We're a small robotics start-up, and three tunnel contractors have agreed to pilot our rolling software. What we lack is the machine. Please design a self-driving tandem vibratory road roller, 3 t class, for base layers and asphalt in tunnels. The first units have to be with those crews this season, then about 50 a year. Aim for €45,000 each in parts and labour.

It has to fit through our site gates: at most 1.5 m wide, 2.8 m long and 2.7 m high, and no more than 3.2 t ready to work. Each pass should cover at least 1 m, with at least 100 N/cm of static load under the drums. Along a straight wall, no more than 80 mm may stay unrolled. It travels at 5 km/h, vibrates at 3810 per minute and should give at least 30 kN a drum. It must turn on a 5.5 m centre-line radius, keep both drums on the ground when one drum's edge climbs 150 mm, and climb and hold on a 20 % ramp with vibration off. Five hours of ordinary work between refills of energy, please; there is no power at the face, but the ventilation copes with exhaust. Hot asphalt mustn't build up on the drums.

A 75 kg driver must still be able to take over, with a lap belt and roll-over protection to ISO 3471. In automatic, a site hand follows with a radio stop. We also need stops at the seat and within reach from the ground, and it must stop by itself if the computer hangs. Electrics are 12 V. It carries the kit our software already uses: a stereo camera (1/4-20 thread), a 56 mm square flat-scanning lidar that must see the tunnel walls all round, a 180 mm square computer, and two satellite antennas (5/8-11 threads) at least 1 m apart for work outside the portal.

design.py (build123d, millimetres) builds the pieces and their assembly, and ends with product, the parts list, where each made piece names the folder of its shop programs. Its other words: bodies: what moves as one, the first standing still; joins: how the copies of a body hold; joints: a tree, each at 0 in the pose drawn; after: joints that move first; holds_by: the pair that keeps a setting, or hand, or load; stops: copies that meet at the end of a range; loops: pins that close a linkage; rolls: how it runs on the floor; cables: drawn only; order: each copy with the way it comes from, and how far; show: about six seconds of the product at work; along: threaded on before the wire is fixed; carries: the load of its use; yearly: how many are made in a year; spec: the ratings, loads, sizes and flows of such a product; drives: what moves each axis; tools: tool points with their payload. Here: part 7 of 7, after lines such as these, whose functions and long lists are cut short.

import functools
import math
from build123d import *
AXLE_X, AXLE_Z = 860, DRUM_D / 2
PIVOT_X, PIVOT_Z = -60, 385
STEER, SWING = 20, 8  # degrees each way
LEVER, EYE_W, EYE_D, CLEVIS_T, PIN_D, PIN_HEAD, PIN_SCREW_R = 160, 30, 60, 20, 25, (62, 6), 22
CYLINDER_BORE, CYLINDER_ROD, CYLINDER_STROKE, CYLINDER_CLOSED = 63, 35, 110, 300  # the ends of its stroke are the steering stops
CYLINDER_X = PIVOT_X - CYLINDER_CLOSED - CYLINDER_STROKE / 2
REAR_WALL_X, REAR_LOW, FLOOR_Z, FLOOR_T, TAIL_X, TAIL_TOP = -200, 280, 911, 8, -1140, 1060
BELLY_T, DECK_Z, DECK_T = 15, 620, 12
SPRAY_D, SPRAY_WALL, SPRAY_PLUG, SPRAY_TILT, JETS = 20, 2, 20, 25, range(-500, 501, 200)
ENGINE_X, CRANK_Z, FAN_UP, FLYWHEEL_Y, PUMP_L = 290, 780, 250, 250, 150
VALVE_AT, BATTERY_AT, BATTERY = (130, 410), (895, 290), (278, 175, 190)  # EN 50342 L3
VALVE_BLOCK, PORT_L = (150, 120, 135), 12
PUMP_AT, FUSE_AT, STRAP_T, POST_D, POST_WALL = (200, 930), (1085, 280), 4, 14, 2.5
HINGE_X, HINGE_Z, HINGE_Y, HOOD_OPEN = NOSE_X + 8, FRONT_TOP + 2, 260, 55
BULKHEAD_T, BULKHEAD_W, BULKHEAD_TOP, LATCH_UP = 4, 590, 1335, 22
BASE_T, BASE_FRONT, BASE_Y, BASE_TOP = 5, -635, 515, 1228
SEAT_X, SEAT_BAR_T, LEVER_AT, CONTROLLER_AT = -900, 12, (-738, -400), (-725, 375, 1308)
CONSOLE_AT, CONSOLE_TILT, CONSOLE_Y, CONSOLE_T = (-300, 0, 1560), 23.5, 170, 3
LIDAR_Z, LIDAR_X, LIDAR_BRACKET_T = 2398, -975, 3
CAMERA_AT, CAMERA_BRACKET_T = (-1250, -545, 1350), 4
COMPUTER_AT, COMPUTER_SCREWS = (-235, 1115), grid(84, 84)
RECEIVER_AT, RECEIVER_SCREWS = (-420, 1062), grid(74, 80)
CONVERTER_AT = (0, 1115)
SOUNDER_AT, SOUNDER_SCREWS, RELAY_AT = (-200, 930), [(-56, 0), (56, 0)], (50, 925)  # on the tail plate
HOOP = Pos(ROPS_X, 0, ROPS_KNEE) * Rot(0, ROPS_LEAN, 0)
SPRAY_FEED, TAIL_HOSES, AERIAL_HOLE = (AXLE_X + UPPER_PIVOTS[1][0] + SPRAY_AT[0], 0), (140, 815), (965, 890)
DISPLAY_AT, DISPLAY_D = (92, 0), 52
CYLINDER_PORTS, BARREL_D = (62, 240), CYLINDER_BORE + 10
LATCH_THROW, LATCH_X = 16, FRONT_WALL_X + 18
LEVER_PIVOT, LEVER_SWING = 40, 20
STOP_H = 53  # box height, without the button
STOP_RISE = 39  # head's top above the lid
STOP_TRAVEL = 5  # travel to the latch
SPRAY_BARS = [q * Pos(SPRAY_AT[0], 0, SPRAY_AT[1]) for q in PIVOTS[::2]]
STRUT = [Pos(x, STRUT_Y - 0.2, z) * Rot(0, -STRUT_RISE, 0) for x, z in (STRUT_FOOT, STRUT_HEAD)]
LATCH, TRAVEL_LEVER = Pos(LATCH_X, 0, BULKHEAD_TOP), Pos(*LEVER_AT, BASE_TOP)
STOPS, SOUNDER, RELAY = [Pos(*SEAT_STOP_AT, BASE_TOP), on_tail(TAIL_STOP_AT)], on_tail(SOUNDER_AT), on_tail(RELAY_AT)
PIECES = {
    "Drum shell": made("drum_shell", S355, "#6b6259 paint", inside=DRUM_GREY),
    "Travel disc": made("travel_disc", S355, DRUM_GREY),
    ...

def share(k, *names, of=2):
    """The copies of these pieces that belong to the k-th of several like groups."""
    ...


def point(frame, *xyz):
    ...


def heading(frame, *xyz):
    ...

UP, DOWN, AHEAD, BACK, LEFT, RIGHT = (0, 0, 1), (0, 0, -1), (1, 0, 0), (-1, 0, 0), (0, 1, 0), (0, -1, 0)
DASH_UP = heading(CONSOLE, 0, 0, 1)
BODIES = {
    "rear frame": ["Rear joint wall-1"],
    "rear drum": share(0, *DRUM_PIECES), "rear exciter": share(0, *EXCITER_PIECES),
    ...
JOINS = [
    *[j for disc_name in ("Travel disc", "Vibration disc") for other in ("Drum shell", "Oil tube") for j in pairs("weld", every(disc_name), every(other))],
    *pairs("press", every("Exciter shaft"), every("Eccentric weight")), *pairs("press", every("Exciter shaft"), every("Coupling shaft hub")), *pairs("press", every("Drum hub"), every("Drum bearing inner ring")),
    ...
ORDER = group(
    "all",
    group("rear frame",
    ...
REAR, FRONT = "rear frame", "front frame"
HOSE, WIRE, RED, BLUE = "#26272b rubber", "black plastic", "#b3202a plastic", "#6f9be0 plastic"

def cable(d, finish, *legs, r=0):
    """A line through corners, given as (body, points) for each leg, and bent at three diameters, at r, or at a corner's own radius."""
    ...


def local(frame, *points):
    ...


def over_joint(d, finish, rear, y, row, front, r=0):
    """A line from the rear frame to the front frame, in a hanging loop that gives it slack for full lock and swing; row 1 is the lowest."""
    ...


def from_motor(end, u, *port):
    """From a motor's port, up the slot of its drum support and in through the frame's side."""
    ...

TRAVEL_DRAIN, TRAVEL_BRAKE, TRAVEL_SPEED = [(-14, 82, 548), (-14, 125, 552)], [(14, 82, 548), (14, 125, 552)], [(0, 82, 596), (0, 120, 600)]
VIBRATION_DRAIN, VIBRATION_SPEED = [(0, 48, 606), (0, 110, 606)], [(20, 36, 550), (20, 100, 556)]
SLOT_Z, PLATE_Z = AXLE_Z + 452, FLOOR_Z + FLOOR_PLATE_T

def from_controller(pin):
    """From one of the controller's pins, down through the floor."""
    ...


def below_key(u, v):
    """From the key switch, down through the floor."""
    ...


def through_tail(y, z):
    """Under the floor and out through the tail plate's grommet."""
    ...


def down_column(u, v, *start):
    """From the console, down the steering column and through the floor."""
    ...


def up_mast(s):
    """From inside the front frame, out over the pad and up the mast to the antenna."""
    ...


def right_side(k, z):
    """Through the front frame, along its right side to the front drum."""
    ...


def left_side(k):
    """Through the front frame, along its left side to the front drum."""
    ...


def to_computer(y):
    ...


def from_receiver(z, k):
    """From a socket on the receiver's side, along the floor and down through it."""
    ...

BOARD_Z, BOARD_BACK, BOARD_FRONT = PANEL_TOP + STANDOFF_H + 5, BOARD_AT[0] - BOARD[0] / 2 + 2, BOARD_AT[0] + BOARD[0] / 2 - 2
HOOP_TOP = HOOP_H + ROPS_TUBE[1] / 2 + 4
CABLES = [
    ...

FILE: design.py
    cable(5, WIRE, (REAR, [*down_column(22, -8, (BOARD_FRONT, -135, BOARD_Z), (98, -135, BOARD_Z), (90, -90, -130), (40, -20, -190)), *from_controller(9)[::-1]])),
    cable(5, WIRE, (REAR, [*down_column(24, 6, (*DISPLAY_AT, -32), (*DISPLAY_AT, -120), (40, 10, -195)), *from_controller(8)[::-1]])),
    # Controller: coils, encoders, lever and water pump
    over_joint(9, WIRE, [*from_controller(0), (-330, 104, 790)], 104, 3, [(40,), (45, 300, 870), *[(VALVE_AT[0] - 29, VALVE_AT[1] - 47, z) for z in (870, DECK_Z + VALVE_BLOCK[2] + 68)]]),
    over_joint(6, WIRE, [*from_controller(1), (-330, 88, 790)], 88, 3, [(46,), (50, 280, 868), (150, 320, 868), (ENGINE_X - 82, 320, 868)]),
    cable(5, WIRE, (REAR, [*from_motor(0, 0, *TRAVEL_SPEED), (-AXLE_X, -420, 875), *from_controller(2)[::-1]])),
    cable(5, WIRE, (REAR, [*from_motor(1, 14, *VIBRATION_SPEED), (-AXLE_X - 14, 480, 825), *from_controller(3)[::-1]])),
    over_joint(5, WIRE, [*from_controller(4), (-330, 84, 760)], 84, 2, [*left_side(0), (AXLE_X, 520, SLOT_Z), *from_motor(3, 0, *TRAVEL_SPEED)[::-1]]),
    over_joint(5, WIRE, [*from_controller(5), (-330, -62, 754)], -62, 2, [*right_side(1, 700), (AXLE_X + 14, -508, 830), *from_motor(2, 14, *VIBRATION_SPEED)[::-1]]),
    cable(5, WIRE, (REAR, [*from_controller(6), (-370, 200, 760)]), ("cylinder barrel", [(CYLINDER_X + 45, LEVER, 500), (CYLINDER_X + 45, LEVER, PIVOT_Z + BARREL_D / 2)])),
    cable(5, WIRE, (REAR, [*from_controller(7), *through_tail(134, 836), *local(RELAY, (-8, -90, 20), (-8, -62, 20))])),
    cable(6, WIRE, (REAR, [*below_key(-20, -28), *through_tail(124, 828), *local(RELAY, (6, -98, 20), (6, -62, 20))])),
    cable(5, WIRE, (REAR, [point(RELAY, -16, -25, 25), (TAIL_X - 45, 95, RELAY_AT[1] - 25), (TAIL_X - 55, 100, PUMP_AT[1]), (TAIL_X - 55, PUMP_AT[0] - 75, PUMP_AT[1])])),
    cable(4, WIRE, (REAR, [*from_controller(12), *through_tail(118, 820), (TAIL_X - 35, SOUNDER_AT[0] - 8, 838), point(SOUNDER, 8, -44, 22)])),
    cable(4, WIRE, (REAR, [(SEAT_X + 190, 120, BASE_TOP + 44), (-665, 130, BASE_TOP + 44), (-645, 260, BASE_TOP + 30), (-610, 306, 1325), (-612, 334, 1336), (CONTROLLER_AT[0] + 76, 334, 1336)])),
    cable(5, WIRE, (REAR, [(LEVER_AT[0] + 50, LEVER_AT[1], BASE_TOP + 16), (-655, LEVER_AT[1], BASE_TOP + 6), (-655, 250, BASE_TOP + 4), (-610, 300, 1310), (-612, 332, 1322), (CONTROLLER_AT[0] + 76, 332, 1322)])),
    # Antennas and research electronics
    over_joint(5, WIRE, [*from_receiver(RECEIVER_AT[1] - 55, 0), (-330, -112, 754)], -112, 2, [*right_side(2, 690), (850, -460, AERIAL_HOLE[1]), (AERIAL_HOLE[0], -450, AERIAL_HOLE[1]), *up_mast(-1)], r=30),
    over_joint(5, WIRE, [*from_receiver(RECEIVER_AT[1] - 30, 1), (-330, -102, 754)], -102, 2, [*right_side(3, 690), (1060, -470, 880), (1070, 440, 890), (AERIAL_HOLE[0], 440, AERIAL_HOLE[1]), *up_mast(1)], r=30),
    cable(6, WIRE, (REAR, [*from_receiver(RECEIVER_AT[1] + 17, 2), (-555, 380, 850), (-555, 391, 900), (-575, 391, 1120), (-600, 418, 1336), (CONTROLLER_AT[0] + 76, 418, 1336)])),
    cable(5, WIRE, (REAR, [(BASE_FRONT + 22, -494, 1115), (BASE_FRONT + 22, -520, 1115), (-570, -500, 1060), (-575, -340, 960), *to_computer(-276)]), r=40),
    cable(5, BLUE, (REAR, [(LIDAR_X, -28, LIDAR_Z + 10), (LIDAR_X, -70, LIDAR_Z + 10), *local(HOOP, (0, -150, HOOP_TOP), (30, -400, HOOP_TOP + 6), (72, -455, HOOP_TOP - 10), (66, -470, 640)),
                           (-978, -470, 1800), (-994, -470, 1426), (-975, -490, 1262), (-850, -490, 1262), (-640, -480, 1236), (-575, -380, 1200), (-580, -255, 990), *to_computer(-248)]), r=60),
    cable(3, RED, (REAR, [(LIDAR_X + 10, -28, LIDAR_Z + 8), (LIDAR_X + 10, -80, LIDAR_Z + 8), *local(HOOP, (15, -160, HOOP_TOP), (40, -390, HOOP_TOP + 2), (64, -440, HOOP_TOP - 20), (60, -480, 560)),
                          (-920, -480, 1748), (-959, -470, 1426), (-1010, -500, 1330), (-940, -520, 1300), (-990, -500, 1380), (-964, -500, 1240), (-680, -500, 1234), (-590, -400, 1236), (-575, -235, 990), *to_computer(-228)]), r=60),
    cable(5, WIRE, (REAR, [(CAMERA_AT[0] + 21, -500, CAMERA_AT[2] + 15), (-1170, -500, CAMERA_AT[2] + 15), (-1080, -470, 1236), (-820, -300, 1232), (-640, -280, 1236), (-570, -215, 1200), (-580, -205, 990), *to_computer(-201)]), r=60),
    # From the key switch to the voltage converter, and on to the computer
    cable(5, WIRE, (REAR, [*below_key(2, -36), (-567, -118, 835), (-567, -118, 990), *[(BASE_FRONT + 14, CONVERTER_AT[0] - 20, z) for z in (990, CONVERTER_AT[1] - 35)]])),
    cable(5, WIRE, (REAR, [*[(BASE_FRONT + 14, CONVERTER_AT[0] + 20, z) for z in (CONVERTER_AT[1] - 35, 950)], *[(BASE_FRONT + 14, -303, z) for z in (950, COMPUTER_AT[1] - 85)]])),
]

STRUT_WAY = heading(STRUT[0], 1, 0, 0)
product = {
    "name": "Autonomous tandem road roller",
    "yearly": 50,
    "pieces": PIECES,
    "bodies": BODIES,
    "joins": JOINS,
    "joints": [
        {"name": "rear drum", "type": "hinge", "on": "rear frame", "moves": "rear drum", "at": [-AXLE_X, 0, AXLE_Z], "axis": LEFT},
        {"name": "rear exciter", "type": "hinge", "on": "rear frame", "moves": "rear exciter", "at": [-AXLE_X, 0, AXLE_Z], "axis": LEFT},
        {"name": "steering", "type": "hinge", "on": "rear frame", "moves": "joint body", "at": [PIVOT_X, 0, PIVOT_Z], "axis": UP, "range": [-STEER, STEER]},
        {"name": "oscillation", "type": "hinge", "on": "joint body", "moves": "front frame", "at": [PIVOT_X, 0, PIVOT_Z], "axis": AHEAD, "range": [-SWING, SWING], "holds_by": "load"},
        {"name": "front drum", "type": "hinge", "on": "front frame", "moves": "front drum", "at": [AXLE_X, 0, AXLE_Z], "axis": LEFT},
        {"name": "front exciter", "type": "hinge", "on": "front frame", "moves": "front exciter", "at": [AXLE_X, 0, AXLE_Z], "axis": LEFT},
        {"name": "cylinder swing", "type": "hinge", "on": "rear frame", "moves": "cylinder barrel", "at": [CYLINDER_X, LEVER, PIVOT_Z], "axis": UP},
        {"name": "cylinder stroke", "type": "slide", "on": "cylinder barrel", "moves": "cylinder rod", "at": [PIVOT_X, LEVER, PIVOT_Z], "axis": AHEAD, "range": [-CYLINDER_STROKE / 2, CYLINDER_STROKE / 2]},
        {"name": "hood latch", "type": "slide", "on": "front frame", "moves": "latch bolt", "at": point(LATCH, 0, 0, LATCH_UP), "axis": AHEAD, "range": [-LATCH_THROW, 0], "holds_by": ["Hood latch bolt-1", "Hood latch case-1"]},
        {"name": "hood", "type": "hinge", "on": "front frame", "moves": "hood", "at": [HINGE_X, 0, HINGE_Z], "axis": LEFT, "range": [0, HOOD_OPEN], "after": {"hood latch": -LATCH_THROW},
         "holds_by": ["Gas spring rod-1", "Gas spring tube-1"]},
        {"name": "strut swing", "type": "hinge", "on": "front frame", "moves": "strut rod", "at": point(STRUT[0], 0, 0, 0), "axis": LEFT},
        {"name": "strut stroke", "type": "slide", "on": "strut rod", "moves": "strut tube", "at": point(STRUT[1], 0, 0, 0), "axis": STRUT_WAY, "range": [0, 275]},
        {"name": "steering wheel", "type": "hinge", "on": "rear frame", "moves": "steering wheel", "at": CONSOLE_AT, "axis": DASH_UP, "holds_by": ["Steering shaft-1", "Steering unit-1"]},
        {"name": "travel lever", "type": "hinge", "on": "rear frame", "moves": "travel lever", "at": point(TRAVEL_LEVER, 0, 0, LEVER_PIVOT), "axis": LEFT, "range": [-LEVER_SWING, LEVER_SWING],
         "holds_by": ["Travel lever grip-1", "Travel lever base-1"]},
        *[{"name": name, "type": "slide", "on": "rear frame", "moves": name, "at": point(STOPS[k], 0, 0, STOP_H + STOP_RISE), "axis": heading(STOPS[k], 0, 0, -1), "range": [0, STOP_TRAVEL],
           "holds_by": share(k, "Emergency stop head", "Emergency stop collar")} for k, name in enumerate(("seat stop", "tail stop"))],
    ],
    "stops": [{"joint": "oscillation", "at": SWING, "between": ["Roll stop-1", "Steering lever-1"]}, {"joint": "oscillation", "at": -SWING, "between": ["Roll stop-2", "Steering lever-2"]}],
    "loops": [{"between": ["cylinder rod", "joint body"], "at": [PIVOT_X, LEVER, PIVOT_Z], "axis": UP}, {"between": ["strut tube", "hood"], "at": point(STRUT[1], 0, 0, 0), "axis": LEFT}],
    "drives": [
        # 400 cm3 at 250 and 380 bar, 91 % efficient; the two are in parallel and take 33 of the pump's 70 l/min at 5 km/h
        *[{"joint": f"{end} drum", "by": share(k, "Travel motor", "Travel motor shaft"), "rated": 1450, "peak": 2200, "speed": 227, "brake": True} for k, end in enumerate(("rear", "front"))],
        # 8 cm3 on 32 l/min: 63.5 Hz, 37 kN, 0.45 mm. In series they share 250 bar; the peak is that of one running alone
        *[{"joint": f"{end} exciter", "by": share(k, "Vibration motor", "Vibration motor shaft"), "rated": 14, "peak": 28, "speed": 22860} for k, end in enumerate(("rear", "front"))],
        # The cylinder's pull at 120 and 160 bar on the lever, with 14 l/min. Its brake is the oil that the shut valves trap
        {"joint": "steering", "by": ["Steering cylinder barrel-1", "Steering cylinder rod-1"], "rated": 3800, "peak": 5100, "speed": 27, "brake": True},
    ],
    "rolls": {"along": AHEAD, "wheels": [["rear drum", "Drum shell-1"], ["front drum", "Drum shell-2"]]},
    "tools": [{"on": "Seat-1", "at": [SEAT_X, 0, BASE_TOP + 120], "payload_kg": 75}],
    "carries": [{"on": ["Seat-1"], "newtons": 1000}],
    "cables": CABLES,
    "order": ORDER,
    "show": [
        {"move": {"roll": 900, "travel lever": 15, "rear exciter": 2160, "front exciter": 2160}, "seconds": 1.9, "steady": True},
        {"move": {"steering": STEER, "steering wheel": 530, "travel lever": 0, "rear exciter": 3240, "front exciter": 3240}, "seconds": 1},
        {"move": {"steering": -STEER, "steering wheel": -770, "rear exciter": 4680, "front exciter": 4680}, "seconds": 1.5},
        {"move": {"steering": 0, "steering wheel": 0, "travel lever": -15, "rear exciter": 5400, "front exciter": 5400}, "seconds": 0.8},
        {"move": {"roll": 0, "travel lever": 0, "rear exciter": 7200, "front exciter": 7200}, "seconds": 1.8, "steady": True},
    ],
    "spec": {"grams": 2850000, "volts": 12, "use": "vehicle, outdoor", "rpm": 3810,
             "loads": [{"joint": "oscillation", "newton_metres": 7400}, {"joint": "steering", "newton_metres": 8000}, {"joint": "rear drum", "newton_metres": 2200}],
             "flows": [{"of": "water", "bar": 2, "in": point(SPRAY_BARS[0], 0, 0, SPRAY_D), "out": point(SPRAY_BARS[0] * Rot(0, SPRAY_TILT, 0), 0, JETS[0], -SPRAY_D), "bore": 3}]},
}
